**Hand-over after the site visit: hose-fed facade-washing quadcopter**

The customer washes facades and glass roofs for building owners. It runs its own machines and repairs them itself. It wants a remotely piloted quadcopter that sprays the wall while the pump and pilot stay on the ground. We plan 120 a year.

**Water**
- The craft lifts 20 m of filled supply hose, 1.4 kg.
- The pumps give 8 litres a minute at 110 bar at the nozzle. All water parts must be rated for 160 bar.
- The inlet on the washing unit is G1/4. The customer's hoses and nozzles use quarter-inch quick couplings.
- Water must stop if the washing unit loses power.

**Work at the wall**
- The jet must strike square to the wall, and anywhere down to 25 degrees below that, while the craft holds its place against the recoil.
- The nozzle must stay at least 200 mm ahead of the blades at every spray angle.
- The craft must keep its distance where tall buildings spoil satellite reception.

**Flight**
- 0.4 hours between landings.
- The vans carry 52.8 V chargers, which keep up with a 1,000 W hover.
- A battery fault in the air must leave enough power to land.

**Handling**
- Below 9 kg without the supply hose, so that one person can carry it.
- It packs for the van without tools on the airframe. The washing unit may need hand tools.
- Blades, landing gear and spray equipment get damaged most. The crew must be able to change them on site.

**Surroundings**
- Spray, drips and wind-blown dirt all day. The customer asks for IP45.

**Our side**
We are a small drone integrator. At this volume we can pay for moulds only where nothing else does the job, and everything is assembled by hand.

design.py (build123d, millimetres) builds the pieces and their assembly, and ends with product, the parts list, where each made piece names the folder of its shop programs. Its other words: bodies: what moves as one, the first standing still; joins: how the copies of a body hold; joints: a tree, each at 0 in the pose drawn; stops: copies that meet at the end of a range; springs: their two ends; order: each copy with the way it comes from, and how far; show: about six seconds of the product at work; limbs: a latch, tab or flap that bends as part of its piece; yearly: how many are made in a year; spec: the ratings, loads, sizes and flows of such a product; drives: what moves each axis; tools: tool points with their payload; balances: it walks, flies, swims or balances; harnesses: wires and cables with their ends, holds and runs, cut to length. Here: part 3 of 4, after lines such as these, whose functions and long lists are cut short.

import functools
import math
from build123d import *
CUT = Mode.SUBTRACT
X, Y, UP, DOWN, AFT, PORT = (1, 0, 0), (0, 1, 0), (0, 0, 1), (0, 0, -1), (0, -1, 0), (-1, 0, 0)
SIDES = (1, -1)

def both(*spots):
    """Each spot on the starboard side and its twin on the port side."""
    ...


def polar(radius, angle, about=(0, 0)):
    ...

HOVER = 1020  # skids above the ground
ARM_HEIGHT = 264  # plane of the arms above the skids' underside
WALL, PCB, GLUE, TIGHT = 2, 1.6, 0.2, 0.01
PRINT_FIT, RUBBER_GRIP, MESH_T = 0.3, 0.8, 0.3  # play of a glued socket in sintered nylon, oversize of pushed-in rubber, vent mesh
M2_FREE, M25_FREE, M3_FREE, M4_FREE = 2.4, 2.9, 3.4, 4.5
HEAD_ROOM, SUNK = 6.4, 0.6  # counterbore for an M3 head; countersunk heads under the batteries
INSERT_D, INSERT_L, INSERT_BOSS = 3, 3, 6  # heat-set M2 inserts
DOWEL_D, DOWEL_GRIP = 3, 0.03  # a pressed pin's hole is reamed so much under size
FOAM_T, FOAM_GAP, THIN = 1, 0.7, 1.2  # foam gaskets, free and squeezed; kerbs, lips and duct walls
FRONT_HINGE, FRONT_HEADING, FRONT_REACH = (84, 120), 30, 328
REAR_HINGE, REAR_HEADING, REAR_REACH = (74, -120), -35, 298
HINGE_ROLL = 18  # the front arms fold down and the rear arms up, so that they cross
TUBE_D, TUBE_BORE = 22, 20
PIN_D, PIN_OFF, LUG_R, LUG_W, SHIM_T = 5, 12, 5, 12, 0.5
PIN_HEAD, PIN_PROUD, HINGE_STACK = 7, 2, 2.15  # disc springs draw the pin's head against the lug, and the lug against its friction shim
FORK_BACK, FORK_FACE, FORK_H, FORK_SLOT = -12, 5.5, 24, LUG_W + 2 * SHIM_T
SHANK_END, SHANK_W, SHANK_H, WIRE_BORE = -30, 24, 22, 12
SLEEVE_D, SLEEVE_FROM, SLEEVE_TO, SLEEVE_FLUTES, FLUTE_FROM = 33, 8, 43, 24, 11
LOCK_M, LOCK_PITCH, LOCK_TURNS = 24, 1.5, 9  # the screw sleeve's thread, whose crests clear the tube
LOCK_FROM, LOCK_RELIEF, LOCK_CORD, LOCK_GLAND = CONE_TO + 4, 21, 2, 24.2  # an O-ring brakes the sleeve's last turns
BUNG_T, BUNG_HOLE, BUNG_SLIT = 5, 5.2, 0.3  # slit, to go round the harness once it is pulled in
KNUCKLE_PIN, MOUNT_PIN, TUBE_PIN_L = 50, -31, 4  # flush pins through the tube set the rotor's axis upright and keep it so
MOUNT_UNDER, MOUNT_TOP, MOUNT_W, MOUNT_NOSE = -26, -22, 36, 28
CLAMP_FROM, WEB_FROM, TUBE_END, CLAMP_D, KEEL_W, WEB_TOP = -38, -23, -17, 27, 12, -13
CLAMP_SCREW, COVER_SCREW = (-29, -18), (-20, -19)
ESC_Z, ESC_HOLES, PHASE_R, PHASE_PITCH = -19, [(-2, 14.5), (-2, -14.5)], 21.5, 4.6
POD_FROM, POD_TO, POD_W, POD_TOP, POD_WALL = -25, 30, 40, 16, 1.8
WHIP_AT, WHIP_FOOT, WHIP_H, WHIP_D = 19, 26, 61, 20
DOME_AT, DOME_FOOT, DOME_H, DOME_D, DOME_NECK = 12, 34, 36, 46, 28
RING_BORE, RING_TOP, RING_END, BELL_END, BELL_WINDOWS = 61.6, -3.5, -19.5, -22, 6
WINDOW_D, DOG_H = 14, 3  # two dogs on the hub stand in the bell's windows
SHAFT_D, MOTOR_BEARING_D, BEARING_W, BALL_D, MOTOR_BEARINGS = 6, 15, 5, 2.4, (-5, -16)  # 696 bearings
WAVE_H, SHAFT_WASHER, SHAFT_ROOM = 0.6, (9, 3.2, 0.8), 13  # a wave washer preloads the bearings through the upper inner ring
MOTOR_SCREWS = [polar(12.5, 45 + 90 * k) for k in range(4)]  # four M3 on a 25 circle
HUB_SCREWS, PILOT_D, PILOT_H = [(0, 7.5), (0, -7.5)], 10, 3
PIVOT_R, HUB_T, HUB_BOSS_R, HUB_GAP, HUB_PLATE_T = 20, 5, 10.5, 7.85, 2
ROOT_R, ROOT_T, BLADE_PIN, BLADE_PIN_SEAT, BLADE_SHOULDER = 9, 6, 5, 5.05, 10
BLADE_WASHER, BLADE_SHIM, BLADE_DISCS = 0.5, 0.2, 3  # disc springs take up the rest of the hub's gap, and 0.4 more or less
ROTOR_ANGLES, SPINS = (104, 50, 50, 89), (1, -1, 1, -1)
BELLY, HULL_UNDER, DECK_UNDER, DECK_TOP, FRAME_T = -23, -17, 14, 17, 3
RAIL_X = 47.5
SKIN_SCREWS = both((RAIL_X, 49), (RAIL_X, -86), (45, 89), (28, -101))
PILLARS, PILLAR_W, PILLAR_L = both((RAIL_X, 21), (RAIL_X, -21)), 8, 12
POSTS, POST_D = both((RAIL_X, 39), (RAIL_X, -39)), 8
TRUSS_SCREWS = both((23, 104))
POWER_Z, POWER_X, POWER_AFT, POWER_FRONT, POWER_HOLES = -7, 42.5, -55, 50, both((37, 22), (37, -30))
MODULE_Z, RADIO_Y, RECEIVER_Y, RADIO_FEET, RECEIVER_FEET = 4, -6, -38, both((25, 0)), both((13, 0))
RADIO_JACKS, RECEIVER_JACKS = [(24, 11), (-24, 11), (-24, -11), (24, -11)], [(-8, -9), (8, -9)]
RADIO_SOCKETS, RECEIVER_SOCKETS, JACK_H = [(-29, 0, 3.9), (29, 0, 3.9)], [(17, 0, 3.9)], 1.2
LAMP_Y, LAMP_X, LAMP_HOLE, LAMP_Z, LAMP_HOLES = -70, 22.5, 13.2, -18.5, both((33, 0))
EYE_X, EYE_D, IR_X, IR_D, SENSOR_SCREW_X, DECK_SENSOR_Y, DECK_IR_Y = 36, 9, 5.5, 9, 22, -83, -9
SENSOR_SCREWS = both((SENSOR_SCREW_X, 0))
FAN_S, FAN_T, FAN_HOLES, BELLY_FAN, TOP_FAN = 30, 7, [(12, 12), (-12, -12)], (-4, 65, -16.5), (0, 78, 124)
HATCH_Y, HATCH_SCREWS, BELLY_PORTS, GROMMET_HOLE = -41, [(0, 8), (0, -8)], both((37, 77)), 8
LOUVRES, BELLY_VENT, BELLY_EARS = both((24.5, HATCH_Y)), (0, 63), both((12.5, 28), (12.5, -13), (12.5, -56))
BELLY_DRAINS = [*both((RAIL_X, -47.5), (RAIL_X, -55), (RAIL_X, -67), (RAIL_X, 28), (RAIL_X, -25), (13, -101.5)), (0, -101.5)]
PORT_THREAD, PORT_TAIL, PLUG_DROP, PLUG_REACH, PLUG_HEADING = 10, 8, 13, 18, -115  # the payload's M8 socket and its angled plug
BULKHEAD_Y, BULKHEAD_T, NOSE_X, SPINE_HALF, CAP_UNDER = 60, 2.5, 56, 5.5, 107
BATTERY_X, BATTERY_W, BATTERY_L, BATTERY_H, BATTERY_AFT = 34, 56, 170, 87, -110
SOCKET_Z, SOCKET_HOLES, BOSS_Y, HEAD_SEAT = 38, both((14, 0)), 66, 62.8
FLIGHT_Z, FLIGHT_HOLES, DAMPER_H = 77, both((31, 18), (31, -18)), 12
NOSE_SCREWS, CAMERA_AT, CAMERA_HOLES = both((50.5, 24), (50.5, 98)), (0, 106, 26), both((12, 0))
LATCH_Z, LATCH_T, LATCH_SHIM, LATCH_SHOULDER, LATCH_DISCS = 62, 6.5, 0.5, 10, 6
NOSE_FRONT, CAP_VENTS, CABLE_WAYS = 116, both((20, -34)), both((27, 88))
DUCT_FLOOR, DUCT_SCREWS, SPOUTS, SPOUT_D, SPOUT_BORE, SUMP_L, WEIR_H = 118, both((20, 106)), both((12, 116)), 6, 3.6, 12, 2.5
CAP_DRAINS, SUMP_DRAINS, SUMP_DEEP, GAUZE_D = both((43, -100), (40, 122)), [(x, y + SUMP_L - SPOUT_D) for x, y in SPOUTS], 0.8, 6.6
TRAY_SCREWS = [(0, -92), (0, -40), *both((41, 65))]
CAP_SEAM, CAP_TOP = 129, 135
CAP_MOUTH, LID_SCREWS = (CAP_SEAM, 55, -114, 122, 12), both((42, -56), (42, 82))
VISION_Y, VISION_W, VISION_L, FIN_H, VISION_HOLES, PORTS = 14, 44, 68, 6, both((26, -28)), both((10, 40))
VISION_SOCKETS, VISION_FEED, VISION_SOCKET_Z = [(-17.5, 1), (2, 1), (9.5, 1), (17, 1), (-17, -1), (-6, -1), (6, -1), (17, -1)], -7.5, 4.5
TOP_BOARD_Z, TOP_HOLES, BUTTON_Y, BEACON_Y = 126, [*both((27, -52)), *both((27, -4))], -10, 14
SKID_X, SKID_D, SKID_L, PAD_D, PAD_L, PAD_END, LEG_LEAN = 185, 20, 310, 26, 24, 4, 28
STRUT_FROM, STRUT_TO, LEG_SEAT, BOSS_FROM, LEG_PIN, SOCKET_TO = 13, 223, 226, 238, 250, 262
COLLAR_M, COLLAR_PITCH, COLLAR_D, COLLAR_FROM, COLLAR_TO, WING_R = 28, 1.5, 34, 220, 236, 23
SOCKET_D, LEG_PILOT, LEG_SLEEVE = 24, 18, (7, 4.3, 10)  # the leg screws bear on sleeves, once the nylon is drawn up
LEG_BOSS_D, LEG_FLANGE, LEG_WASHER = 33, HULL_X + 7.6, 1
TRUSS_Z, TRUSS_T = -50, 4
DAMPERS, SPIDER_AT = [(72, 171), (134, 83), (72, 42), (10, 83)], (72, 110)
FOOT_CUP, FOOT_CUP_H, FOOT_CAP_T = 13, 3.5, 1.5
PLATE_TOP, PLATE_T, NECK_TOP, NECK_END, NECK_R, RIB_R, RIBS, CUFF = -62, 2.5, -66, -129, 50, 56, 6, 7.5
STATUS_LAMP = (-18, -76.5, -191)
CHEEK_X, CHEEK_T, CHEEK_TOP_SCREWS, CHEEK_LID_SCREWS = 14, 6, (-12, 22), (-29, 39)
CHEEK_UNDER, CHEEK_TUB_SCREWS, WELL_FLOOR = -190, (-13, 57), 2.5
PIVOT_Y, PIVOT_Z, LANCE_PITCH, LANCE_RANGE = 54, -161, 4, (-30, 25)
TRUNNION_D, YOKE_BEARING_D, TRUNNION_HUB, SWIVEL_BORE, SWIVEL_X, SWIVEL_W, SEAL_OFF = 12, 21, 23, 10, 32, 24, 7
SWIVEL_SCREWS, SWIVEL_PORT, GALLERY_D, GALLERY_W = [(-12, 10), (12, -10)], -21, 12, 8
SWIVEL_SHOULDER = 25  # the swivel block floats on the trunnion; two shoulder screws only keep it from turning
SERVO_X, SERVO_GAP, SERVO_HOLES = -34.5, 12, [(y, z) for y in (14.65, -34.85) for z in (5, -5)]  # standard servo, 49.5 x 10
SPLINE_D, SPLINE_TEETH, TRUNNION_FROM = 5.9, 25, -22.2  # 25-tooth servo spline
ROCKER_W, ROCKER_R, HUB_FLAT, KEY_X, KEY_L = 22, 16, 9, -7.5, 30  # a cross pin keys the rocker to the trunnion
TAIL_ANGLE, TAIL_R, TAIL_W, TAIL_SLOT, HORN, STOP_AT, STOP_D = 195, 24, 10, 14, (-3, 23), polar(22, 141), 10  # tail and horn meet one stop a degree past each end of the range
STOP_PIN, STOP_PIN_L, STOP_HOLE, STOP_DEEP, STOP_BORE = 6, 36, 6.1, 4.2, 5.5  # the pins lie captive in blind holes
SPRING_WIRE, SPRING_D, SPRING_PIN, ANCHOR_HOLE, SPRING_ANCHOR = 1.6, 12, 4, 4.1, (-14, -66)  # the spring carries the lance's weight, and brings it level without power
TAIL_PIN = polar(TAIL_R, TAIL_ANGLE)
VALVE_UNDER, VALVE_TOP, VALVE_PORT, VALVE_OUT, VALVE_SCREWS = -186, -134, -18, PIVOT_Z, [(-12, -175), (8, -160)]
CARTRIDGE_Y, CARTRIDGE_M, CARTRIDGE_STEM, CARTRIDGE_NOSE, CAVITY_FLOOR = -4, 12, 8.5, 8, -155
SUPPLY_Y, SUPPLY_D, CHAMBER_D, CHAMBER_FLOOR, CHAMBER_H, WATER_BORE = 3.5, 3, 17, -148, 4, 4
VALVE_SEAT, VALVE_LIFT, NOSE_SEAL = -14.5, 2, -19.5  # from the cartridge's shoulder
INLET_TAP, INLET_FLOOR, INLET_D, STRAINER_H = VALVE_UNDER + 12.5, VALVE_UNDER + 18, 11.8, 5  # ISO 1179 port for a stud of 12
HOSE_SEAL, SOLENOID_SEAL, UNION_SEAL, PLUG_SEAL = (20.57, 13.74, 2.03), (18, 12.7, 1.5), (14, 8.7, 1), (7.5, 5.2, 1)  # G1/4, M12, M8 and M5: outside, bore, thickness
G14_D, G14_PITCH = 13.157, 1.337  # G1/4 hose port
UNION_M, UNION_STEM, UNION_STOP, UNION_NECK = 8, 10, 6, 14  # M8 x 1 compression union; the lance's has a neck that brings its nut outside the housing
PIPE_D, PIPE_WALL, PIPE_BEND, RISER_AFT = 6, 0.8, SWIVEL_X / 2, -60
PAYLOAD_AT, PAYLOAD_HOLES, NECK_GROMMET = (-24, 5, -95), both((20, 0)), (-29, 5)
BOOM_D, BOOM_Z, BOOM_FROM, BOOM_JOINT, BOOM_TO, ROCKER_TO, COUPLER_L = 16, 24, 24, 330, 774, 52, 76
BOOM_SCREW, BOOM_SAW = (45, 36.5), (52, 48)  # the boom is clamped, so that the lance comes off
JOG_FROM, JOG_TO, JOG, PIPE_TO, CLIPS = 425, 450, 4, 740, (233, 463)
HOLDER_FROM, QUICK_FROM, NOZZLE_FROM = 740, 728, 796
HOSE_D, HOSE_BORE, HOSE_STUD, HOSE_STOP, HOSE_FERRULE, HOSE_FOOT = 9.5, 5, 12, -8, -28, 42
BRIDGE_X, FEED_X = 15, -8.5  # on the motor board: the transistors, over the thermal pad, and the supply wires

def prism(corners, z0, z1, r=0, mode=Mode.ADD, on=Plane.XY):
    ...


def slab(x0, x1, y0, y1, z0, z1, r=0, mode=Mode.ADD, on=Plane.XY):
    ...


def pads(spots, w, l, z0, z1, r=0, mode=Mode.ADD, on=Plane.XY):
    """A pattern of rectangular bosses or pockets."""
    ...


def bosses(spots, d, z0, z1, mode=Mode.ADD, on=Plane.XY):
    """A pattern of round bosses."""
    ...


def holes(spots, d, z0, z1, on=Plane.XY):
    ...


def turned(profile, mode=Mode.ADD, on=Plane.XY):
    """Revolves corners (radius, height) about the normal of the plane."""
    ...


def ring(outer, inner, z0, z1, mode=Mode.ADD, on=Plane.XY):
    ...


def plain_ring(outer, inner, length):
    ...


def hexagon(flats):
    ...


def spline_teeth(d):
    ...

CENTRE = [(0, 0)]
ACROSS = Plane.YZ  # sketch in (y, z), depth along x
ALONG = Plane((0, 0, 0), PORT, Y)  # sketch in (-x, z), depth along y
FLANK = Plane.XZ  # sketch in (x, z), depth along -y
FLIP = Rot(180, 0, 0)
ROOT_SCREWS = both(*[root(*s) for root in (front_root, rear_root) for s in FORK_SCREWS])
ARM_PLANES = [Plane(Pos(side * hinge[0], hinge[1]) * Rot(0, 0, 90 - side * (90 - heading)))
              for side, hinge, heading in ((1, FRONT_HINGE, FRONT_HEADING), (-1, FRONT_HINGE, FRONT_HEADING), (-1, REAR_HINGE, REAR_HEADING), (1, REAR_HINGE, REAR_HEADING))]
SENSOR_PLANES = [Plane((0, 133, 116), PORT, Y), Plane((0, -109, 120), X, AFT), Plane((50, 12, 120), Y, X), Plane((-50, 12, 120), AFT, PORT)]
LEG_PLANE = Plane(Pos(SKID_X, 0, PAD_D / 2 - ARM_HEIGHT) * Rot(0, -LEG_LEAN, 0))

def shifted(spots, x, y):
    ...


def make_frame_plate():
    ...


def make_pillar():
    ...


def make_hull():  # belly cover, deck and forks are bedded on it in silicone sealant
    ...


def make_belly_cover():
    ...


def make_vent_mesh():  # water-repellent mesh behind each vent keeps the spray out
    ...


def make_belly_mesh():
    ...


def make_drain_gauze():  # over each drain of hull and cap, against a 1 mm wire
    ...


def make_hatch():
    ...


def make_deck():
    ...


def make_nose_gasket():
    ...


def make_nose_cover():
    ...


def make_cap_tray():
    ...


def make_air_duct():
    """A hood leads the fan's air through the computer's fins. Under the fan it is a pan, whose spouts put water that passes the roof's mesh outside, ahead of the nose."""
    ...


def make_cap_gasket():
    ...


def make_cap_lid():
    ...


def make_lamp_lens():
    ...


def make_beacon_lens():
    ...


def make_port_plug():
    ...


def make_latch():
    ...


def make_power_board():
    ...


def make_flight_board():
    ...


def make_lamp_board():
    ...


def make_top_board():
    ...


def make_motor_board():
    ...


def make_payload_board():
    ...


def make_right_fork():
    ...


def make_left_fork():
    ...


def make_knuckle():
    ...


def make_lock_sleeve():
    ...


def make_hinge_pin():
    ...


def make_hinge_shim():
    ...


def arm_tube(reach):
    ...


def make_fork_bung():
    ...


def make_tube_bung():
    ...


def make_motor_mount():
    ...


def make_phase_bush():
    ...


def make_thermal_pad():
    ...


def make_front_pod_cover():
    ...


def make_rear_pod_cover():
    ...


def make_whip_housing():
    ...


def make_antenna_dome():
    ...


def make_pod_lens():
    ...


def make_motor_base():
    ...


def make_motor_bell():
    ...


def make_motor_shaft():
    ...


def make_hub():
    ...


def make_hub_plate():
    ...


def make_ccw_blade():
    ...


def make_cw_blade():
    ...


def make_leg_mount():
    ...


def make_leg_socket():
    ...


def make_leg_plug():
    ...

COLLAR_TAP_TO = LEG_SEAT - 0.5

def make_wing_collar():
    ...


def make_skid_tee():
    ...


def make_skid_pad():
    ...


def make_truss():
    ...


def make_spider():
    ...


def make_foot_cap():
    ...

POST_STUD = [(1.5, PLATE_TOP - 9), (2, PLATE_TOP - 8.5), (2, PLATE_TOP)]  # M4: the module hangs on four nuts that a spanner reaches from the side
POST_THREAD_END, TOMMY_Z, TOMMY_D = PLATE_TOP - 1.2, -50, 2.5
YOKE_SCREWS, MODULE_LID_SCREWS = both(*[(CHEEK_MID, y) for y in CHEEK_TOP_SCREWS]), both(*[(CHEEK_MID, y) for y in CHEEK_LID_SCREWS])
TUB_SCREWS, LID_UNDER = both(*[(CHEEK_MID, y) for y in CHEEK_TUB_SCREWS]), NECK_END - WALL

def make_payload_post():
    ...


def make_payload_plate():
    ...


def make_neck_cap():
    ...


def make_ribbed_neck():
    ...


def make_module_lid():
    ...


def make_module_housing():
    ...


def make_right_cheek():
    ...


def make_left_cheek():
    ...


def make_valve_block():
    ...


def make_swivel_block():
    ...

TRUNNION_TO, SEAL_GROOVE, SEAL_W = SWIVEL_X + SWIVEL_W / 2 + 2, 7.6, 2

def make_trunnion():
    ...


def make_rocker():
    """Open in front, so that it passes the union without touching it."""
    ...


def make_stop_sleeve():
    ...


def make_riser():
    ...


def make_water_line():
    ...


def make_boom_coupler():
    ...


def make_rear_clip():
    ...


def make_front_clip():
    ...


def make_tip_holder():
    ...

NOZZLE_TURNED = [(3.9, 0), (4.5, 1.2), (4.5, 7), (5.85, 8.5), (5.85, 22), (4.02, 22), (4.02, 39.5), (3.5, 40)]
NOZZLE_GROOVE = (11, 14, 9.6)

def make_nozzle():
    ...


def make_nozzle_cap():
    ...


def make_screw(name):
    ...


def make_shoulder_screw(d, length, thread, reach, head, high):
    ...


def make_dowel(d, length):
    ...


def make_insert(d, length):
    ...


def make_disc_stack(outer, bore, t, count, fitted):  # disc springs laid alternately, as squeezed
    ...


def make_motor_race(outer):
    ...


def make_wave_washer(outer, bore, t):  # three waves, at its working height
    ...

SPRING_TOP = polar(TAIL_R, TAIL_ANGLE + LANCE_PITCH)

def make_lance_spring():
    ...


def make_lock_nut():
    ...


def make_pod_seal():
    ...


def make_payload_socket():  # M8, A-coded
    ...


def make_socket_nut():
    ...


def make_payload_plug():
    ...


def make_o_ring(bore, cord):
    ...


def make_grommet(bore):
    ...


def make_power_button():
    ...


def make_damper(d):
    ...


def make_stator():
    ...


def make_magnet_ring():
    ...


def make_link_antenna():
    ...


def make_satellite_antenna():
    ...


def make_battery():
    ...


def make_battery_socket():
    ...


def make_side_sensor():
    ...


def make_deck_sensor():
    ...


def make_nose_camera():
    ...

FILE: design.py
def make_vision_computer():
    with BuildPart() as unit:
        pads(CENTRE, VISION_W, VISION_L, 0.5, 9, 2)
        pads([(4 * k, -8) for k in range(-5, 6)], 1.2, 46, 9, 9 + FIN_H)
        pads([(0, VISION_HOLES[0][1])], 58, 7, 5, 7, 2)
        holes(VISION_HOLES, M2_FREE, 5, 7)
        pads(shifted(PORTS, 0, -VISION_Y), 11, 6, 9, 23, 2)
        pads(shifted(PORTS, 0, -VISION_Y), 8.4, 2.6, 16.5, 23, 1.2, CUT)  # USB-C
        pads([(x, end * VISION_L / 2) for x, end in VISION_SOCKETS], 5.2, 5.2, VISION_SOCKET_Z - 1.5, VISION_SOCKET_Z + 1.5, mode=CUT)  # JST SH
        pads([(VISION_FEED, VISION_L / 2)], 8.9, 6.2, VISION_SOCKET_Z - 2.2, VISION_SOCKET_Z + 2.2, mode=CUT)  # JST GH
    return unit.part


def shielded_module(w, l, can, feet, jacks, sockets):
    under = POWER_Z + PCB - MODULE_Z
    with BuildPart() as unit:
        pads(CENTRE, w, l, 0, PCB, 2)
        pads(CENTRE, *can, PCB, 5, 1)
        bosses(feet, 5.5, under, 0)
        holes(feet, 3, under, under + 6)
        bosses(jacks, 2, PCB, PCB + JACK_H)  # U.FL
        for x, y, z in sockets:
            pads([(x - math.copysign(2.2, x), y)], 4.4, 8.2, PCB, z + 2.6)
            pads([(x, y)], 6.2, 6.4, z - 2.1, z + 2.1, mode=CUT)
    return unit.part


def make_radio():
    return shielded_module(58, 30, (38, 26), RADIO_FEET, RADIO_JACKS, RADIO_SOCKETS)


def make_receiver():
    return shielded_module(34, 24, (24, 12), RECEIVER_FEET, RECEIVER_JACKS, RECEIVER_SOCKETS)


def make_fan_frame():
    with BuildPart() as frame:
        pads(CENTRE, FAN_S, FAN_S, 0, FAN_T, 2.5)
        holes(CENTRE, 27.6, 0, FAN_T)
        pads(CENTRE, 28, 2, 0, 1.2)
        bosses(CENTRE, 14, 0, 1.2)
        bosses(CENTRE, 4, 1.2, 5)
        holes(both(*FAN_HOLES), M2_FREE, 0, FAN_T)
    return frame.part


def make_fan_rotor():
    with BuildPart() as rotor:
        bosses(CENTRE, 14, 1.6, FAN_T - 0.4)
        with Locations((0, 0, 4.1)):
            with PolarLocations(9.6, 7):
                Box(6.6, 6, 0.6, rotation=(35, 0, 0))
        holes(CENTRE, 4.05, 1.6, 5)
    return rotor.part


def make_servo_case():
    with BuildPart() as case:
        slab(-30.3, 10.1, -10, 10, -26.7, 10, 1)
        slab(-37.4, 17.2, -10, 10, 0, 2.5, 1.5)
        bosses(CENTRE, 13, 10, 11.6)
        holes(SERVO_HOLES, M3_FREE, 0, 2.5)
        holes(CENTRE, 6.05, 6, 11.6)
    return case.part


def make_servo_output():
    with BuildPart() as output:
        bosses(CENTRE, 6, 6, 12)
        prism(spline_teeth(SPLINE_D), 12, 15.8)
    return output.part


def make_solenoid():
    shoulder, nose = VALVE_TOP + SOLENOID_SEAL[2], CARTRIDGE_NOSE / 2 - 0.03
    cage, tip = CHAMBER_FLOOR + 0.3 - shoulder, CAVITY_FLOOR + 0.5 - shoulder
    with BuildPart() as coil:
        turned([(0, tip), (nose, tip), (nose, cage), (5, cage), (5, -CARTRIDGE_STEM), (CARTRIDGE_M / 2, -CARTRIDGE_STEM), (CARTRIDGE_M / 2, 3), (13, 3), (13, 32, 1.5), (5, 32), (5, 35), (0, 35)])
        prism(hexagon(19), 0, 3)
        ring(10, 6.4, NOSE_SEAL - 0.7, NOSE_SEAL + 0.7, CUT)
        holes(CENTRE, 6.1, VALVE_SEAT, 13)
        holes(CENTRE, 2.5, tip, VALVE_SEAT)
        holes([(0, VALVE_SEAT + 1.6)], SUPPLY_D, -CARTRIDGE_M, CARTRIDGE_M, ALONG)
    return coil.part


def make_plunger():
    with BuildPart() as plunger:
        bosses(CENTRE, 6, VALVE_SEAT + VALVE_LIFT, 13)
    return plunger.part


def make_union(neck=0):
    with BuildPart() as union:
        bosses(CENTRE, UNION_M, -UNION_STEM, 0)
        bosses(CENTRE, 10, 0, neck + 8)
        prism(hexagon(14), 0, 4)
        prism(hexagon(11), neck + 7, neck + 16)
        holes(CENTRE, WATER_BORE, -UNION_STEM, neck + UNION_STOP)
        holes(CENTRE, PIPE_D, neck + UNION_STOP, neck + 16)
    return union.part


def make_quick_socket():
    seat, collar = NOZZLE_FROM - QUICK_FROM, BOOM_TO + WALL + 6 - QUICK_FROM
    with BuildPart() as socket:
        turned([(PIPE_D / 2, 0), (5, 0), (5.5, 0.5), (5.5, collar), (7.5, collar), (7.5, seat + 2), (8.5, seat + 2), (8.5, seat + 19), (7.5, seat + 20), (5.85, seat + 20), (5.85, seat + 8.5), (4.5, seat + 7),
                (4.5, seat), (2, seat), (2, PIPE_TO - QUICK_FROM), (PIPE_D / 2, PIPE_TO - QUICK_FROM)])
    return socket.part


def make_strainer():
    with BuildPart() as strainer:
        bosses(CENTRE, INLET_D + RUBBER_GRIP / 2, 0, STRAINER_H)
        holes(CENTRE, 9.6, 0, 2)
        holes(CENTRE, 9.6, 2.5, STRAINER_H)
        holes(CENTRE + [polar(3.2, 60 * k) for k in range(6)], 2.5, 0, STRAINER_H)
    return strainer.part


def make_hose_fitting():
    with BuildPart() as fitting:
        bosses(CENTRE, G14_D, 0, HOSE_STUD)
        prism(hexagon(19), -7, -1)
        bosses(CENTRE, 21, -1, 0)
        bosses(CENTRE, 13, HOSE_FERRULE, -7)
        holes(CENTRE, 5, HOSE_STOP, HOSE_STUD)
        holes(CENTRE, HOSE_D, HOSE_FERRULE, HOSE_STOP)
    return fitting.part


def make_hose_plug():
    with BuildPart() as plug:
        turned([(2.5, 0), *NOZZLE_TURNED[:5], (6.5, 22), (6.5, HOSE_FOOT + 18), (HOSE_D / 2, HOSE_FOOT + 18), (HOSE_D / 2, HOSE_FOOT), (2.5, HOSE_FOOT)])
        ring(13, NOZZLE_GROOVE[2], *NOZZLE_GROOVE[:2], CUT)
        ring(15, 12, 26, HOSE_FOOT - 4)  # swivel
    return plug.part


def make_status_lamp():
    with BuildPart() as lamp:
        turned([(0, 0), (2.9, 0), (2.9, 1), (2.5, 1), (2.5, 8.6, 2.4), (0, 8.6)])
        pads(both((1.25, 0)), 0.5, 0.5, -4, 0)
    return lamp.part


# ---- Places
CRAFT = Pos(0, 0, HOVER + ARM_HEIGHT)
TO_X, TO_Y, TO_AFT, TO_PORT = ACROSS.location, ALONG.location, FLANK.location, Plane((0, 0, 0), AFT, PORT).location
OVER = Rot(0, 180, 0)  # upside down, still facing forward
REACHES = (FRONT_REACH, FRONT_REACH, REAR_REACH, REAR_REACH)
ROOTS = [CRAFT * arm.location for arm in ARM_PLANES]
HINGES = [root * Rot(roll, 0, 0) for root, roll in zip(ROOTS, (180 + HINGE_ROLL, -HINGE_ROLL, 180 - HINGE_ROLL, HINGE_ROLL))]
PINS = [hinge * Pos(0, PIN_OFF) * turn for hinge, turn in zip(HINGES, (Location(), FLIP, FLIP, Location()))]
PODS = [root * Pos(reach, 0, 0) for root, reach in zip(ROOTS, REACHES)]
MOTORS = [pod * Pos(0, 0, MOUNT_UNDER) for pod in PODS]
ROTORS = [Pos(motor.position) * Rot(0, 0, angle) for motor, angle in zip(MOTORS, ROTOR_ANGLES)]
HUB_UNDER = BELL_END - HUB_T
BLADES = [rotor * Rot(0, 0, turn) * Pos(PIVOT_R, 0, HUB_UNDER - BLADE_WASHER - ROOT_T / 2) for rotor in ROTORS for turn in (0, 180)]
FLANKS = [CRAFT, CRAFT * Rot(0, 0, 180)]
LEGS = [flank * LEG_PLANE.location for flank in FLANKS]
SENSORS = [CRAFT * seat.location for seat in SENSOR_PLANES]
DECK_SENSORS = [CRAFT * Pos(0, DECK_SENSOR_Y, BELLY + 2.5) * OVER, CRAFT * Pos(0, DECK_SENSOR_Y, CAP_TOP - 2.5)]
FANS = [CRAFT * Pos(BELLY_FAN), CRAFT * Pos(TOP_FAN)]
SOCKETS = [CRAFT * Pos(side * BATTERY_X, BOSS_Y, SOCKET_Z) * TO_Y for side in SIDES]
FLIGHT = CRAFT * Pos(0, BOSS_Y + DAMPER_H, FLIGHT_Z) * TO_Y
VISION = CRAFT * Pos(0, VISION_Y, CAP_UNDER + WALL)
RADIO, RECEIVER = CRAFT * Pos(0, RADIO_Y, MODULE_Z), CRAFT * Pos(0, RECEIVER_Y, MODULE_Z)
LATCH = CRAFT * Pos(0, BATTERY_AFT - 0.2, LATCH_Z) * TO_AFT
YOKE = CRAFT * Pos(0, PIVOT_Y, PIVOT_Z)
LANCE = YOKE * Rot(LANCE_PITCH, 0, 0)
SERVO = YOKE * Pos(SERVO_X, 0, 0) * TO_X
PAYLOAD = CRAFT * Pos(PAYLOAD_AT) * TO_PORT
SOLENOID, INLET = CRAFT * Pos(0, CARTRIDGE_Y, VALVE_TOP + SOLENOID_SEAL[2]), CRAFT * Pos(0, 0, VALVE_UNDER - HOSE_SEAL[2])
RISER_PORTS, LANCE_PORT = [CRAFT * Pos(0, VALVE_PORT, VALVE_OUT) * TO_AFT, YOKE * Pos(SWIVEL_X, SWIVEL_PORT, 0) * TO_AFT], LANCE * Pos(0, HUB_FLAT, 0) * TO_Y
SPRING = YOKE * Plane((0, *SPRING_ANCHOR), X, Vector(0, *SPRING_TOP) - Vector(0, *SPRING_ANCHOR)).location
PAYLOAD_PORT = CRAFT * Pos(*BELLY_PORTS[1], BELLY) * Rot(0, 0, PLUG_HEADING) * FLIP
HOSE_L = INLET.position.Z + HOSE_STOP - HOSE_FOOT  # a supple whip hose stays on the module; the long hose is plugged onto its swivel by hand
# Every screw that goes into metal gets medium threadlocker. Blades are paired by weight within 0.05 g, and each bell and propeller is balanced on a mandrel.
SCREWS = {
    "Fork screw": "ISO7380 M3x8", "Pillar screw": "ISO7380 M3x8", "Belly screw": "ISO7380 M3x10", "Deck screw": "ISO10642 M3x6", "Hatch screw": "TAPPING 2.2x6.5", "Lamp board screw": "ISO4762 M2x4",
    "Deck sensor screw": "ISO4762 M2x6", "Fan screw": "TAPPING 2.2x12", "Power board screw": "ISO7380 M3x10", "Module screw": "ISO7380 M3x6", "Socket screw": "TAPPING 2.2x6.5",
    "Bulkhead screw": "ISO7380 M3x8", "Flight board screw": "ISO7380 M3x6", "Camera screw": "TAPPING 2.2x6.5", "Nose screw": "TAPPING 2.2x6.5", "Tray screw": "TAPPING 2.9x9.5",
    "Side sensor screw": "ISO4762 M2x6", "Vision screw": "TAPPING 2.2x6.5", "Top board screw": "TAPPING 2.2x6.5", "Cap screw": "TAPPING 2.2x6.5", "Pin screw": "ISO7380 M3x6",
    "Clamp screw": "ISO4762 M3x12", "Motor screw": "ISO7380 M3x10", "Shaft screw": "ISO7380 M3x6", "Motor board screw": "ISO4762 M2x6", "Pod screw": "ISO7380 M2.5x6", "Hub screw": "ISO7380 M3x20",
    "Leg screw": "ISO7380 M4x20", "Truss screw": "ISO4762 M3x16", "Damper screw": "ISO7380 M3x8", "Post screw": "ISO7380 M3x8", "Yoke screw": "ISO7380 M3x10", "Module lid screw": "ISO7380 M3x8",
    "Housing screw": "ISO7380 M3x8", "Valve screw": "ISO7380 M3x12", "Servo screw": "ISO4762 M3x20", "Payload board screw": "ISO7380 M3x10",
    "Boom screw": "ISO4762 M3x20", "Duct screw": "TAPPING 2.2x6.5", "Trunnion plug": "ISO4762 M5x8"}

def each(spots, z, turn=Location(), on=CRAFT):
    return [on * Pos(x, y, z) * turn for x, y in spots]


def screws(name, places):
    return [place * make_screw(SCREWS[name]) for place in places]


def copies(piece, places, then=Location()):
    return [place * then * piece for place in places]


if __name__ == "__main__":
    washer_m3, board_spacer = plain_ring(7, 3.2, 0.5), plain_ring(6, 3.2, 4)
    assembly = Compound(children=[
        CRAFT * make_hull(),  # Hull-1
        *copies(make_frame_plate(), each(CENTRE, -DECK_UNDER) + each(CENTRE, SHANK_H / 2)),  # Frame plate
        *copies(make_pillar(), [CRAFT * Pos(x, y) * Rot(0, 0, 180 * (x < 0)) for x, y in PILLARS]),  # Pillar
        *screws("Pillar screw", each(PILLARS, -DECK_UNDER, FLIP) + each(PILLARS, DECK_UNDER)),  # Pillar screw
        *screws("Fork screw", each(ROOT_SCREWS, -DECK_UNDER, FLIP) + each(ROOT_SCREWS, DECK_UNDER)),  # Fork screw
        CRAFT * make_belly_cover(),  # Belly cover-1
        *screws("Belly screw", each(SKIN_SCREWS, BELLY + WALL, FLIP)),  # Belly screw
        CRAFT * Pos(0, HATCH_Y, BELLY) * FLIP * make_hatch(),  # Hatch-1
        *screws("Hatch screw", each(shifted(HATCH_SCREWS, 0, HATCH_Y), BELLY - 1.5, FLIP)),  # Hatch screw
        *copies(make_vent_mesh(), each(LOUVRES, BELLY + WALL) + each(CAP_VENTS, CAP_UNDER + WALL) + each([TOP_FAN[:2]], CAP_TOP - WALL - MESH_T)),  # Vent mesh
        CRAFT * Pos(0, 0, BELLY + WALL) * make_belly_mesh(),  # Belly mesh-1
        *copies(make_drain_gauze(), each(BELLY_DRAINS, BELLY + WALL) + each(CAP_DRAINS, CAP_UNDER + WALL) + each(SUMP_DRAINS, CAP_UNDER + WALL - SUMP_DEEP)),  # Drain gauze
        *copies(make_insert(2, INSERT_L), each(shifted(LAMP_HOLES, 0, LAMP_Y), LAMP_Z) + each(SENSOR_SCREWS, -3, FLIP, DECK_SENSORS[0]) + each(SENSOR_SCREWS, -6, on=DECK_SENSORS[1])),  # Small insert
        CRAFT * Pos(0, LAMP_Y, LAMP_Z + PCB) * OVER * make_lamp_board(),  # Lamp board-1
        *screws("Lamp board screw", each(shifted(LAMP_HOLES, 0, LAMP_Y), LAMP_Z + PCB)),  # Lamp board screw
        *copies(make_lamp_lens(), each(both((LAMP_X, LAMP_Y)), BELLY, FLIP) + each(both((LAMP_X, LAMP_Y)), CAP_TOP)),  # Lamp lens
        *copies(make_beacon_lens(), each([(0, LAMP_Y)], BELLY, FLIP) + each([(0, BEACON_Y)], CAP_TOP)),  # Beacon lens
        *copies(make_deck_sensor(), DECK_SENSORS),  # Deck sensor
        *screws("Deck sensor screw", each(SENSOR_SCREWS, -6, FLIP, DECK_SENSORS[0]) + each(SENSOR_SCREWS, -3, on=DECK_SENSORS[1])),  # Deck sensor screw
        *copies(make_fan_frame(), FANS),  # Fan frame
        *copies(make_fan_rotor(), FANS),  # Fan rotor
        *screws("Fan screw", [p for fan in FANS for p in each(FAN_HOLES, FAN_T, on=fan)]),  # Fan screw
        CRAFT * Pos(*NECK_GROMMET, PLATE_TOP - PLATE_T) * FLIP * make_grommet(3.4),  # Grommet-1
        CRAFT * Pos(*BELLY_PORTS[0], BELLY) * make_grommet(0),  # Blind grommet-1
        PAYLOAD_PORT * make_payload_socket(),  # Payload socket-1
        PAYLOAD_PORT * Pos(0, 0, -WALL) * FLIP * make_socket_nut(),  # Socket nut-1
        PAYLOAD_PORT * make_payload_plug(),  # Payload plug-1
        CRAFT * Pos(0, 0, POWER_Z) * make_power_board(),  # Power board-1
        *copies(board_spacer, each(POWER_HOLES, -SHANK_H / 2) + each(PAYLOAD_HOLES, -4, on=PAYLOAD)),  # Board spacer
        *screws("Power board screw", each(POWER_HOLES, POWER_Z + PCB)),  # Power board screw
        RADIO * make_radio(),  # Radio-1
        RECEIVER * make_receiver(),  # Satellite receiver-1
        *screws("Module screw", each(shifted(RADIO_FEET, 0, RADIO_Y) + shifted(RECEIVER_FEET, 0, RECEIVER_Y), POWER_Z, FLIP)),  # Module screw
        CRAFT * make_deck(),  # Deck-1
        *screws("Deck screw", each(SKIN_SCREWS, DECK_TOP - SUNK)),  # Deck screw
        *copies(make_battery_socket(), SOCKETS),  # Battery socket
        *screws("Socket screw", [p for socket in SOCKETS for p in each(SOCKET_HOLES, 2, on=socket)]),  # Socket screw
        *copies(make_damper(8), each(FLIGHT_HOLES, -DAMPER_H, on=FLIGHT)),  # Board damper
        *screws("Bulkhead screw", each(FLIGHT_HOLES, HEAD_SEAT - BOSS_Y - DAMPER_H, FLIP, FLIGHT)),  # Bulkhead screw
        FLIGHT * make_flight_board(),  # Flight board-1
        *screws("Flight board screw", each(FLIGHT_HOLES, PCB, on=FLIGHT)),  # Flight board screw
        CRAFT * Pos(CAMERA_AT) * make_nose_camera(),  # Nose camera-1
        *screws("Camera screw", each(CAMERA_HOLES, 2, on=CRAFT * Pos(CAMERA_AT))),  # Camera screw
        CRAFT * make_nose_cover(),  # Nose cover-1
        *copies(make_nose_gasket(), each(CENTRE, DECK_TOP + FOAM_GAP - FOAM_T) + each(CENTRE, CAP_UNDER - FOAM_GAP)),  # Nose gasket
        *screws("Nose screw", each(NOSE_SCREWS, HEAD_SEAT, FLIP, CRAFT * TO_Y)),  # Nose screw
        CRAFT * make_cap_tray(),  # Cap tray-1
        *screws("Tray screw", each(TRAY_SCREWS, CAP_UNDER + WALL)),  # Tray screw
        *copies(make_side_sensor(), SENSORS),  # Side sensor
        *screws("Side sensor screw", [p for seat in SENSORS for p in each(SENSOR_SCREWS, 2.5, on=seat)]),  # Side sensor screw
        VISION * make_vision_computer(),  # Vision computer-1
        *screws("Vision screw", each(VISION_HOLES, 7, on=VISION)),  # Vision screw
        CRAFT * make_air_duct(),  # Air duct-1
        *screws("Duct screw", each(DUCT_SCREWS, DUCT_FLOOR)),  # Duct screw
        CRAFT * Pos(0, 0, TOP_BOARD_Z) * make_top_board(),  # Top board-1
        *screws("Top board screw", each(TOP_HOLES, TOP_BOARD_Z + PCB)),  # Top board screw
        CRAFT * Pos(0, 0, CAP_SEAM - FOAM_GAP) * make_cap_gasket(),  # Cap gasket-1
        CRAFT * make_cap_lid(),  # Cap lid-1
        *screws("Cap screw", each(LID_SCREWS, CAP_SEAM + 1.5)),  # Cap screw
        CRAFT * Pos(0, BUTTON_Y, CAP_TOP - WALL) * make_power_button(),  # Power button-1
        *copies(make_port_plug(), each(PORTS, CAP_TOP)),  # Port plug
        *copies(make_battery(), each(both((BATTERY_X, BATTERY_AFT)), DECK_TOP)),  # Battery
        LATCH * make_insert(3, 8),  # Latch insert-1
        LATCH * make_latch(),  # Latch-1
        LATCH * Pos(0, 0, LATCH_T) * plain_ring(8, 4.1, LATCH_SHIM),  # Latch shim-1
        LATCH * Pos(0, 0, LATCH_T + LATCH_SHIM) * make_disc_stack(8, 4.2, 0.4, LATCH_DISCS, LATCH_SHOULDER - LATCH_T - LATCH_SHIM),  # Latch spring-1
        LATCH * make_shoulder_screw(4, LATCH_SHOULDER, 3, 7, 7, 3),  # Latch screw-1

        *copies(make_right_fork(), [HINGES[0], HINGES[3]]),  # Right fork
        *copies(make_left_fork(), HINGES[1:3]),  # Left fork
        *copies(make_fork_bung(), HINGES, Pos(SHANK_END, 0, 0) * TO_X),  # Fork bung
        *copies(make_knuckle(), HINGES),  # Knuckle
        *copies(make_hinge_shim(), PINS, Pos(0, 0, LUG_W / 2)),  # Hinge shim
        *copies(make_disc_stack(10, 5.2, 1, 2, HINGE_STACK), PINS, Pos(0, 0, FORK_H / 2)),  # Hinge disc spring
        *copies(make_hinge_pin(), PINS, Pos(0, 0, -LUG_W / 2)),  # Hinge pin
        *copies(washer_m3, PINS, Pos(0, 0, FORK_H / 2 + HINGE_STACK)),  # Pin washer
        *screws("Pin screw", [pin * Pos(0, 0, FORK_H / 2 + HINGE_STACK + 0.5) for pin in PINS]),  # Pin screw
        *copies(make_lock_sleeve(), HINGES),  # Lock sleeve
        *copies(make_o_ring(LOCK_RELIEF, LOCK_CORD), HINGES, Pos(LOCK_FROM - 1.2, 0, 0) * TO_X),  # Sleeve brake ring
        *copies(arm_tube(FRONT_REACH), ROOTS[:2]),  # Front arm tube
        *copies(arm_tube(REAR_REACH), ROOTS[2:]),  # Rear arm tube
        *copies(make_dowel(DOWEL_D, TUBE_PIN_L), [p for root, pod in zip(ROOTS, PODS) for p in (root * Pos(KNUCKLE_PIN, 0, TUBE_D / 2), pod * Pos(MOUNT_PIN, 0, CLAMP_D / 2))], FLIP),  # Tube pin
        *copies(make_tube_bung(), PODS, Pos(TUBE_END - BUNG_T - 2, 0, 0) * TO_X),  # Tube bung
        *copies(make_motor_mount(), PODS),  # Motor mount
        *screws("Clamp screw", [p for pod in PODS for p in each([CLAMP_SCREW], KEEL_W / 2, on=pod * TO_AFT)]),  # Clamp screw
        *copies(make_thermal_pad(), PODS, Pos(BRIDGE_X, 0, MOUNT_TOP)),  # Thermal pad
        *copies(make_phase_bush(), MOTORS, Pos(PHASE_R, 0, -2)),  # Phase bush
        *copies(make_motor_board(), PODS, Pos(0, 0, ESC_Z)),  # Motor board
        *screws("Motor board screw", [p for pod in PODS for p in each(ESC_HOLES, ESC_Z + PCB, on=pod)]),  # Motor board screw
        *copies(make_pod_seal(), PODS),  # Pod seal
        *copies(make_front_pod_cover(), PODS[:2]),  # Front pod cover
        *copies(make_rear_pod_cover(), PODS[2:]),  # Rear pod cover
        *screws("Pod screw", [pod * Pos(COVER_SCREW[0], side * POD_W / 2, COVER_SCREW[1]) * Rot(-90 * side, 0, 0) for pod in PODS for side in SIDES]),  # Pod screw
        *copies(make_pod_lens(), PODS, Pos(POD_TO - 1.6, 0, -1) * TO_X),  # Pod lens
        *copies(make_link_antenna(), PODS[:2], Pos(WHIP_AT, 0, WHIP_FOOT)),  # Link antenna
        *copies(make_whip_housing(), PODS[:2], Pos(WHIP_AT, 0, WHIP_FOOT)),  # Whip housing
        *copies(make_satellite_antenna(), PODS[2:], Pos(DOME_AT, 0, DOME_FOOT)),  # Satellite antenna
        *copies(make_antenna_dome(), PODS[2:], Pos(DOME_AT, 0, DOME_FOOT)),  # Antenna dome

        *copies(make_motor_base(), MOTORS),  # Motor base
        *screws("Motor screw", [p for pod in PODS for p in each(MOTOR_SCREWS, MOUNT_TOP, on=pod)]),  # Motor screw
        *copies(make_stator(), MOTORS),  # Stator
        *copies(make_motor_race(True), [motor * Pos(0, 0, z) for motor in MOTORS for z in MOTOR_BEARINGS]),  # Motor bearing outer
        *copies(make_motor_race(False), [rotor * Pos(0, 0, z) for rotor in ROTORS for z in MOTOR_BEARINGS]),  # Motor bearing inner
        *copies(make_wave_washer(8.8, 6.2, 0.15), ROTORS),  # Wave washer
        *copies(make_magnet_ring(), ROTORS),  # Magnet ring
        *copies(make_motor_bell(), ROTORS),  # Motor bell
        *copies(make_motor_shaft(), ROTORS),  # Motor shaft
        *copies(plain_ring(*SHAFT_WASHER), ROTORS, Pos(0, 0, WAVE_H)),  # Shaft washer
        *screws("Shaft screw", [rotor * Pos(0, 0, WAVE_H + SHAFT_WASHER[2]) for rotor in ROTORS]),  # Shaft screw
        *copies(make_hub(), ROTORS, Pos(0, 0, BELL_END)),  # Hub
        *copies(make_hub_plate(), ROTORS, Pos(0, 0, HUB_UNDER - HUB_GAP - HUB_PLATE_T)),  # Hub plate
        *screws("Hub screw", [p for rotor in ROTORS for p in each(HUB_SCREWS, HUB_UNDER - HUB_GAP - HUB_PLATE_T, FLIP, rotor)]),  # Hub screw
        *copies(make_ccw_blade(), BLADES[0:2] + BLADES[4:6]),  # CCW blade
        *copies(make_cw_blade(), BLADES[2:4] + BLADES[6:8]),  # CW blade
        *copies(plain_ring(10, 5.3, BLADE_WASHER), BLADES, Pos(0, 0, ROOT_T / 2)),  # Blade washer
        *copies(plain_ring(10, 5.1, BLADE_SHIM), BLADES, Pos(0, 0, -ROOT_T / 2) * FLIP),  # Blade shim
        *copies(make_disc_stack(10, 5.2, 0.25, BLADE_DISCS, HUB_GAP - BLADE_WASHER - ROOT_T - BLADE_SHIM), BLADES, Pos(0, 0, -ROOT_T / 2 - BLADE_SHIM) * FLIP),  # Blade disc spring
        *copies(make_shoulder_screw(BLADE_PIN, BLADE_SHOULDER, 4, HUB_T + DOG_H, 9, 4), BLADES, Pos(0, 0, ROOT_T / 2 + BLADE_WASHER) * FLIP),  # Blade screw

        *copies(make_leg_mount(), FLANKS),  # Leg mount
        *copies(plain_ring(*LEG_SLEEVE), [flank * Pos(RAIL_X + PILLAR_L - PILLAR_W / 2, y, 0) * TO_X for flank in FLANKS for _, y in PILLARS[::2]]),  # Leg sleeve
        *copies(plain_ring(12, 4.3, LEG_WASHER), [flank * Pos(LEG_FLANGE, y, 0) * TO_X for flank in FLANKS for _, y in PILLARS[::2]]),  # Leg washer
        *screws("Leg screw", [flank * Pos(LEG_FLANGE + LEG_WASHER, y, 0) * TO_X for flank in FLANKS for _, y in PILLARS[::2]]),  # Leg screw
        *copies(make_leg_socket(), LEGS),  # Leg socket
        *copies(make_dowel(DOWEL_D, 30), LEGS, Pos(0, -15, LEG_PIN) * TO_Y),  # Leg pin
        *copies(make_leg_plug(), LEGS),  # Leg plug
        *copies(make_wing_collar(), LEGS),  # Wing collar
        *copies(plain_ring(TUBE_D, TUBE_BORE, STRUT_TO - STRUT_FROM), LEGS, Pos(0, 0, STRUT_FROM)),  # Leg strut
        *copies(make_skid_tee(), LEGS),  # Skid tee
        *copies(plain_ring(SKID_D, SKID_D - 2, SKID_L), LEGS, Pos(0, -SKID_L / 2, 0) * TO_Y),  # Skid tube
        *copies(make_skid_pad(), [leg * Rot(-90 * end, 0, 0) * Pos(0, 0, SKID_L / 2) for leg in LEGS for end in SIDES]),  # Skid pad

        CRAFT * make_truss(),  # Truss-1
        *screws("Truss screw", each(TRUSS_SCREWS, BELLY - 4, FLIP)),  # Truss screw
        *copies(make_damper(14), each(both(*DAMPERS), TRUSS_Z - DAMPER_H)),  # Damper
        *copies(make_spider(), each(both(SPIDER_AT), TRUSS_Z - DAMPER_H)),  # Spider
        *screws("Damper screw", each(both(*DAMPERS), TRUSS_Z + TRUSS_T) + each(both(*DAMPERS), TRUSS_Z - DAMPER_H - TRUSS_T, FLIP)),  # Damper screw
        *copies(make_foot_cap(), each(both(*DAMPERS), TRUSS_Z - DAMPER_H - TRUSS_T - FOOT_CUP_H)),  # Foot cap

        *copies(make_payload_post(), each(POSTS, 0)),  # Payload post
        CRAFT * Pos(0, 0, PLATE_TOP - PLATE_T) * make_payload_plate(),  # Payload plate-1
        *screws("Post screw", each(POSTS, FRAME_T - DECK_UNDER)),  # Post screw
        *copies(make_lock_nut(), each(POSTS, PLATE_TOP - PLATE_T, FLIP)),  # Post nut
        *screws("Yoke screw", each(YOKE_SCREWS, PLATE_TOP)),  # Yoke screw
        CRAFT * make_neck_cap(),  # Neck cap-1
        CRAFT * make_ribbed_neck(),  # Ribbed neck-1
        *copies(plain_ring(2 * NECK_R + 5, 2 * NECK_R + 3, 4), each(CENTRE, NECK_TOP - 5.5) + each(CENTRE, NECK_END + 1.5)),  # Neck band
        CRAFT * make_module_lid(),  # Module lid-1
        *screws("Module lid screw", each(MODULE_LID_SCREWS, NECK_END)),  # Module lid screw
        CRAFT * make_module_housing(),  # Module housing-1
        *screws("Housing screw", each(TUB_SCREWS, CHEEK_UNDER - WELL_FLOOR, FLIP)),  # Housing screw
        CRAFT * Pos(STATUS_LAMP) * TO_AFT * Pos(0, 0, -1) * make_status_lamp(),  # Status lamp-1
        CRAFT * make_right_cheek(),  # Right cheek-1
        CRAFT * make_left_cheek(),  # Left cheek-1
        PAYLOAD * make_payload_board(),  # Payload board-1
        *screws("Payload board screw", each(PAYLOAD_HOLES, PCB, on=PAYLOAD)),  # Payload board screw
        CRAFT * make_valve_block(),  # Valve block-1
        *screws("Valve screw", each(VALVE_SCREWS, CHEEK_X + CHEEK_T, on=CRAFT * TO_X) + each(VALVE_SCREWS, -CHEEK_X - CHEEK_T, FLIP, CRAFT * TO_X)),  # Valve screw
        CRAFT * Pos(0, CARTRIDGE_Y, VALVE_TOP) * plain_ring(*SOLENOID_SEAL),  # Solenoid seal-1
        SOLENOID * make_solenoid(),  # Solenoid-1
        SOLENOID * make_plunger(),  # Plunger-1
        SOLENOID * Pos(0, 0, NOSE_SEAL) * make_o_ring(6, 1),  # Cartridge seal-1
        CRAFT * Pos(0, 0, INLET_FLOOR - STRAINER_H) * make_strainer(),  # Strainer-1
        INLET * plain_ring(*HOSE_SEAL),  # Hose seal-1
        INLET * make_hose_fitting(),  # Hose fitting-1
        Pos(0, 0, HOSE_FOOT) * plain_ring(HOSE_D, HOSE_BORE, HOSE_L),  # Hose-1
        Location() * make_hose_plug(),  # Hose plug-1
        *copies(plain_ring(*UNION_SEAL), [*RISER_PORTS, LANCE_PORT]),  # Union seal
        *copies(make_union(), RISER_PORTS, Pos(0, 0, UNION_SEAL[2])),  # Union
        LANCE_PORT * Pos(0, 0, UNION_SEAL[2]) * make_union(UNION_NECK),  # Lance union-1
        CRAFT * make_riser(),  # Riser-1
        YOKE * Pos(SWIVEL_X, 0, 0) * make_swivel_block(),  # Swivel block-1
        *copies(make_shoulder_screw(4, SWIVEL_SHOULDER, 3, 7, 7, 3), each(SWIVEL_SCREWS, CHEEK_X + CHEEK_T, on=YOKE * TO_X)),  # Swivel screw
        *copies(make_o_ring(7.5, 1.5), [LANCE * Pos(SWIVEL_X + side * SEAL_OFF, 0, 0) * TO_X for side in SIDES]),  # Swivel seal
        *copies(plain_ring(YOKE_BEARING_D, 15.4, BEARING_W), [YOKE * Pos(x, 0, 0) * TO_X for x in (CHEEK_X, -CHEEK_X - BEARING_W)]),  # Yoke bearing outer
        *copies(plain_ring(14.9, TRUNNION_D, BEARING_W), [LANCE * Pos(x, 0, 0) * TO_X for x in (CHEEK_X, -CHEEK_X - BEARING_W)]),  # Yoke bearing inner
        YOKE * Pos(-STOP_PIN_L / 2, *STOP_AT) * TO_X * make_dowel(STOP_PIN, STOP_PIN_L),  # Stop pin-1
        YOKE * Pos(-ROCKER_W / 2, *STOP_AT) * TO_X * make_stop_sleeve(),  # Stop sleeve-1
        YOKE * Pos(-STOP_PIN_L / 2, *SPRING_ANCHOR) * TO_X * make_dowel(SPRING_PIN, STOP_PIN_L),  # Anchor pin-1
        LANCE * Pos(-ROCKER_W / 2, *TAIL_PIN) * TO_X * make_dowel(SPRING_PIN, ROCKER_W),  # Tail pin-1
        SPRING * make_lance_spring(),  # Lance spring-1
        SERVO * make_servo_case(),  # Servo case-1
        LANCE * Pos(SERVO_X, 0, 0) * TO_X * make_servo_output(),  # Servo output-1
        *copies(plain_ring(6, 3.2, SERVO_GAP), each(SERVO_HOLES, 2.5, on=SERVO)),  # Servo spacer
        *screws("Servo screw", each(SERVO_HOLES, 0, FLIP, SERVO)),  # Servo screw
        LANCE * make_trunnion(),  # Trunnion-1
        LANCE * Pos(TRUNNION_TO, 0, 0) * TO_X * plain_ring(*PLUG_SEAL),  # Plug seal-1
        *screws("Trunnion plug", [LANCE * Pos(TRUNNION_TO + PLUG_SEAL[2], 0, 0) * TO_X]),  # Trunnion plug
        LANCE * make_rocker(),  # Rocker-1
        LANCE * Pos(KEY_X, 0, -KEY_L / 2) * make_dowel(DOWEL_D, KEY_L),  # Rocker pin-1
        *screws("Boom screw", each([BOOM_SCREW], ROCKER_W / 2, on=LANCE * TO_X)),  # Boom screw
        LANCE * make_water_line(),  # Water line-1
        LANCE * Pos(0, BOOM_FROM, BOOM_Z) * TO_Y * plain_ring(BOOM_D, BOOM_D - 2, BOOM_JOINT - BOOM_FROM),  # Rear boom tube-1
        LANCE * Pos(0, BOOM_JOINT, BOOM_Z) * TO_Y * plain_ring(BOOM_D, BOOM_D - 2, BOOM_TO - BOOM_JOINT),  # Front boom tube-1
        LANCE * Pos(0, BOOM_JOINT - COUPLER_L / 2, BOOM_Z) * TO_Y * make_boom_coupler(),  # Boom coupler-1
        LANCE * Pos(0, CLIPS[0], BOOM_Z) * make_rear_clip(),  # Rear clip-1
        LANCE * Pos(0, CLIPS[1], BOOM_Z) * make_front_clip(),  # Front clip-1
        LANCE * Pos(0, HOLDER_FROM, BOOM_Z) * make_tip_holder(),  # Tip holder-1
        LANCE * Pos(0, QUICK_FROM, JOG) * TO_Y * make_quick_socket(),  # Quick socket-1
        LANCE * Pos(0, NOZZLE_FROM, JOG) * TO_Y * make_nozzle(),  # Nozzle-1
        LANCE * Pos(0, NOZZLE_FROM, JOG) * TO_Y * make_nozzle_cap(),  # Nozzle cap-1
    ])


# ---- Product
def at(place, x=0, y=0, z=0):
    return [round(v, 3) for v in (place * Pos(x, y, z)).position]


def way(place, direction):
    return [round(v, 6) for v in (place * Pos(direction)).position - place.position]


def named(piece, *numbers):
    return [f"{piece}-{n}" for n in numbers]


def lot(piece, count, index=0):
    """The index-th set of count copies."""
    return named(piece, *range(index * count + 1, (index + 1) * count + 1))


def put(what, direction=None, travel=40):
    step = {"put": [what] if isinstance(what, str) else what}
    return {**step, "from": list(direction), "travel": travel} if direction else step


def group(name, *steps):
    return {"group": name, "steps": list(steps)}


def thread(male, d, pitch, start, end):
    return {"male": male, "d": d, "pitch": pitch, "from": list(start), "to": list(end)}


def bought(name, material, finish, grams, *threads, **more):
    return {"bought": name, "material": material, "finish": finish, "grams": grams, **({"threads": list(threads)} if threads else {}), **more}


def carbon_tube(d, bore, length, work=""):
    return bought(f"roll-wrapped carbon fibre tube {d} x {bore} x {length}{work}", "carbon fibre", "#1b1c1e plastic", round(math.pi / 4 * (d * d - bore * bore) * length * 0.00155))


GREY, BLACK, ANODISED = "#2f3134 plastic", "#141415 plastic", "black anodised"
MADE = {
    ("PA12", GREY): ["Hull", "Belly cover", "Hatch", "Deck", "Nose cover", "Cap tray", "Cap lid", "Latch", "Front pod cover", "Rear pod cover", "Leg mount", "Truss", "Spider"],
    ("PA12", BLACK): ["Whip housing", "Antenna dome", "Skid tee", "Neck cap", "Module lid", "Module housing", "Rear clip", "Front clip", "Tip holder", "Air duct"],
    ("aluminium 7075-T6", ANODISED): ["Frame plate", "Right fork", "Left fork", "Knuckle", "Motor bell", "Hub", "Hub plate", "Payload plate", "Payload post"],
    ("aluminium 6061-T6", ANODISED): ["Pillar", "Motor mount", "Motor base", "Leg socket", "Leg plug", "Right cheek", "Left cheek", "Valve block", "Swivel block", "Rocker", "Boom coupler"],
    ("stainless steel 303", "stainless steel"): ["Trunnion", "Nozzle"],
    ("stainless steel 420", "stainless steel"): ["Hinge pin", "Motor shaft"],
    ("stainless steel 316", "stainless steel"): ["Riser"],
    ("stainless steel 316", "black paint"): ["Water line"],
    ("acetal (POM)", BLACK): ["Lock sleeve", "Wing collar"],
    ("phenolic laminate", "#4a2c18 plastic"): ["Hinge shim"],
    ("acetal (POM)", "#c0281e plastic"): ["Nozzle cap"],
    ("acrylic", "clear"): ["Lamp lens", "Beacon lens"],
    ("acrylic", "#e0301e plastic"): ["Pod lens"],
    ("PA6-GF30", BLACK): ["CCW blade", "CW blade"],
    ("rubber EPDM", "black rubber"): ["Skid pad", "Ribbed neck", "Port plug", "Fork bung", "Tube bung", "Phase bush", "Stop sleeve", "Foot cap"],
    ("foam", "black rubber"): ["Nose gasket", "Cap gasket"],
    ("fabric", "black fabric"): ["Vent mesh", "Belly mesh"],
    ("silicone", "grey rubber"): ["Thermal pad"],
    ("FR4", "green"): ["Power board", "Flight board", "Lamp board", "Top board", "Motor board", "Payload board"]}
PIECES = {name: {"folder": name.lower().replace(" ", "_"), "material": material, "finish": finish} for (material, finish), names in MADE.items() for name in names}
PIECES["Knuckle"]["threads"] = [thread(True, LOCK_M, LOCK_PITCH, (LOCK_FROM, 0, 0), (SLEEVE_TO, 0, 0))]
PIECES["Lock sleeve"]["threads"] = [thread(False, LOCK_M, LOCK_PITCH, (LOCK_FROM, 0, 0), (SLEEVE_TO, 0, 0))]
PIECES["Leg socket"]["threads"] = [thread(True, COLLAR_M, COLLAR_PITCH, (0, 0, LEG_SEAT), (0, 0, BOSS_FROM))]
PIECES["Wing collar"]["threads"] = [thread(False, COLLAR_M, COLLAR_PITCH, (0, 0, COLLAR_TO), (0, 0, COLLAR_TAP_TO))]
PIECES["Payload post"]["threads"] = [thread(True, 4, 0.7, (0, 0, POST_STUD[0][1]), (0, 0, POST_THREAD_END))]
UNION_THREAD = thread(True, UNION_M, 1, (0, 0, 0), (0, 0, -UNION_STEM))
DAMPER_THREADS = thread(False, 3, 0.5, (0, 0, 0), (0, 0, 5.3)), thread(False, 3, 0.5, (0, 0, DAMPER_H), (0, 0, DAMPER_H - 5.3))
MOTOR = "frameless outrunner motor 57 x 9, 24 slots and 28 NdFeB magnets, 120 rpm/V, 52.8 V 700 W"
FAN, SERVO_NAME = "brushless fan motor with impeller 30 x 30 x 7, 5 V 0.6 W", "sealed brushless servo 7.4 V, stall 5 N m at 3 A, 150 deg/s, 270:1 steel gears, magnetic encoder, 25T spline"
VALVE = "pilot-operated solenoid valve cartridge M12x1, normally closed from side port to nose, 200 bar, 24 V 9 W"
HOSE = "thermoplastic whip hose DN5, 210 bar, bend radius 25, crimped G1/4 stud and swivelling quick plug"


def module_threads(feet):
    under = POWER_Z + PCB - MODULE_Z
    return [thread(False, 3, 0.5, (x, y, under), (x, y, under + 6)) for x, y in feet]


PIECES |= {name: {"bought": size, "finish": "#26272a stainless steel"} for name, size in SCREWS.items()}

PIECES |= {name: {"bought": size, "finish": "stainless steel"} for name, size in {
    "Pin washer": "ISO7089 M3", "Post nut": "ISO10511 M4", "Leg pin": "ISO2338 3x30", "Rocker pin": "ISO2338 3x30", "Tube pin": "ISO2338 3x4",
    "Tail pin": "ISO2338 4x22", "Anchor pin": "ISO2338 4x36"}.items()}
PIECES |= {name: {"bought": size} for name, size in {"Latch insert": "INSERT M3x8", "Small insert": "INSERT M2x3", "Sleeve brake ring": "ORING 21x2", "Cartridge seal": "ORING 6x1"}.items()}
PIECES |= {f"{name} bearing {race}": bought(f"ball bearing {size}, sealed", "steel", "stainless steel", round(grams * share, 1))
           for name, size, grams in (("Motor", "696-2RS 6 x 15 x 5", 3.9), ("Yoke", "6801-2RS 12 x 21 x 5", 6)) for race, share in (("outer", 0.67), ("inner", 0.33))}
PIECES |= {
    "Blade washer": bought("nylon washer 5.3 x 10 x 0.5", "PA66", BLACK, 0.03),
    "Blade shim": bought("shim ring 5 x 10 x 0.2, DIN 988", "stainless steel", "stainless steel", 0.09),
    "Blade disc spring": bought("disc spring DIN 2093 C, 10 x 5.2 x 0.25, stack of three, free 1.65, 52 N at 1.15", "stainless spring steel 301", "stainless steel", 0.33, flexible=True),
    "Hinge disc spring": bought("disc spring DIN 2093 A, 10 x 5.2 x 0.5, two nested pairs, free 2.5, 610 N at 2.15", "stainless spring steel 301", "stainless steel", 0.9, flexible=True),
    "Wave washer": bought("wave washer 6.2 x 8.8 x 0.15, free 1.1, 20 N at 0.6", "stainless spring steel 301", "stainless steel", 0.04, flexible=True),
    "Lance spring": bought("extension spring 1.6 x 12, 23 coils, ends coned to loops of 8.8, free 49.6, 2.37 N/mm, initial tension 17 N", "stainless spring steel 301", "stainless steel", 12),
    "Pod seal": bought("self-adhesive closed-cell foam tape 4 x 1", "foam", "black rubber", 0.05),
    "Drain gauze": bought("woven gauze disc 6.6 x 0.3, openings 0.8", "stainless steel", "stainless steel", 0.01),
    "Leg washer": bought("large washer 4.3 x 12 x 1, ISO 7093", "stainless steel", "stainless steel", 0.77),
    "Shaft washer": bought("large washer 3.2 x 9 x 0.8, ISO 7093", "stainless steel", "stainless steel", 0.35),
    "Leg sleeve": bought("spacer sleeve 7 x 4.3 x 10", "aluminium", "aluminium", 0.65),
    "Payload socket": bought("M8 panel socket, 4 poles, 30 V 4 A, IP67, with leads and sealing ring", "nickel-plated brass", "stainless steel", 5, thread(True, PORT_THREAD, 0.75, (0, 0, 0), (0, 0, -PORT_TAIL)),
                             thread(False, 8, 1, (0, 0, 3), (0, 0, -4))),
    "Socket nut": bought("panel nut M10x0.75", "nickel-plated brass", "stainless steel", 1, thread(False, PORT_THREAD, 0.75, (0, 0, 0), (0, 0, 2.5))),
    "Payload plug": bought("M8 angled plug, 4 poles, 30 V 4 A, IP67", "PUR and brass", BLACK, 6, thread(True, 8, 1, (0, 0, 3), (0, 0, -2.5))),
    "Latch shim": bought("shim ring 4 x 8 x 0.5, DIN 988", "stainless steel", "stainless steel", 0.15),
    "Latch spring": bought("disc spring DIN 2093 A, 8 x 4.2 x 0.4, stack of six, free 3.6, 147 N at 3", "stainless spring steel 301", "stainless steel", 0.66, flexible=True),
    "Stop pin": bought("hardened dowel pin 6 m6 x 36, ISO 8734", "stainless steel 420, hardened", "stainless steel", 7.9),
    "Hose seal": bought("bonded seal G 1/4, 13.74 x 20.57 x 2.03, nitrile, 400 bar", "stainless steel", "stainless steel", 2.1),
    "Solenoid seal": bought("bonded seal M12, 12.7 x 18 x 1.5, nitrile, 400 bar", "stainless steel", "stainless steel", 1.1),
    "Union seal": bought("bonded seal M8, 8.7 x 14 x 1, nitrile, 400 bar", "stainless steel", "stainless steel", 0.6),
    "Plug seal": bought("sealing ring DIN 7603 A 5 x 7.5 x 1", "copper", "copper", 0.2),
    "Status lamp": {"bought": "LED 5", "finish": "white plastic"},
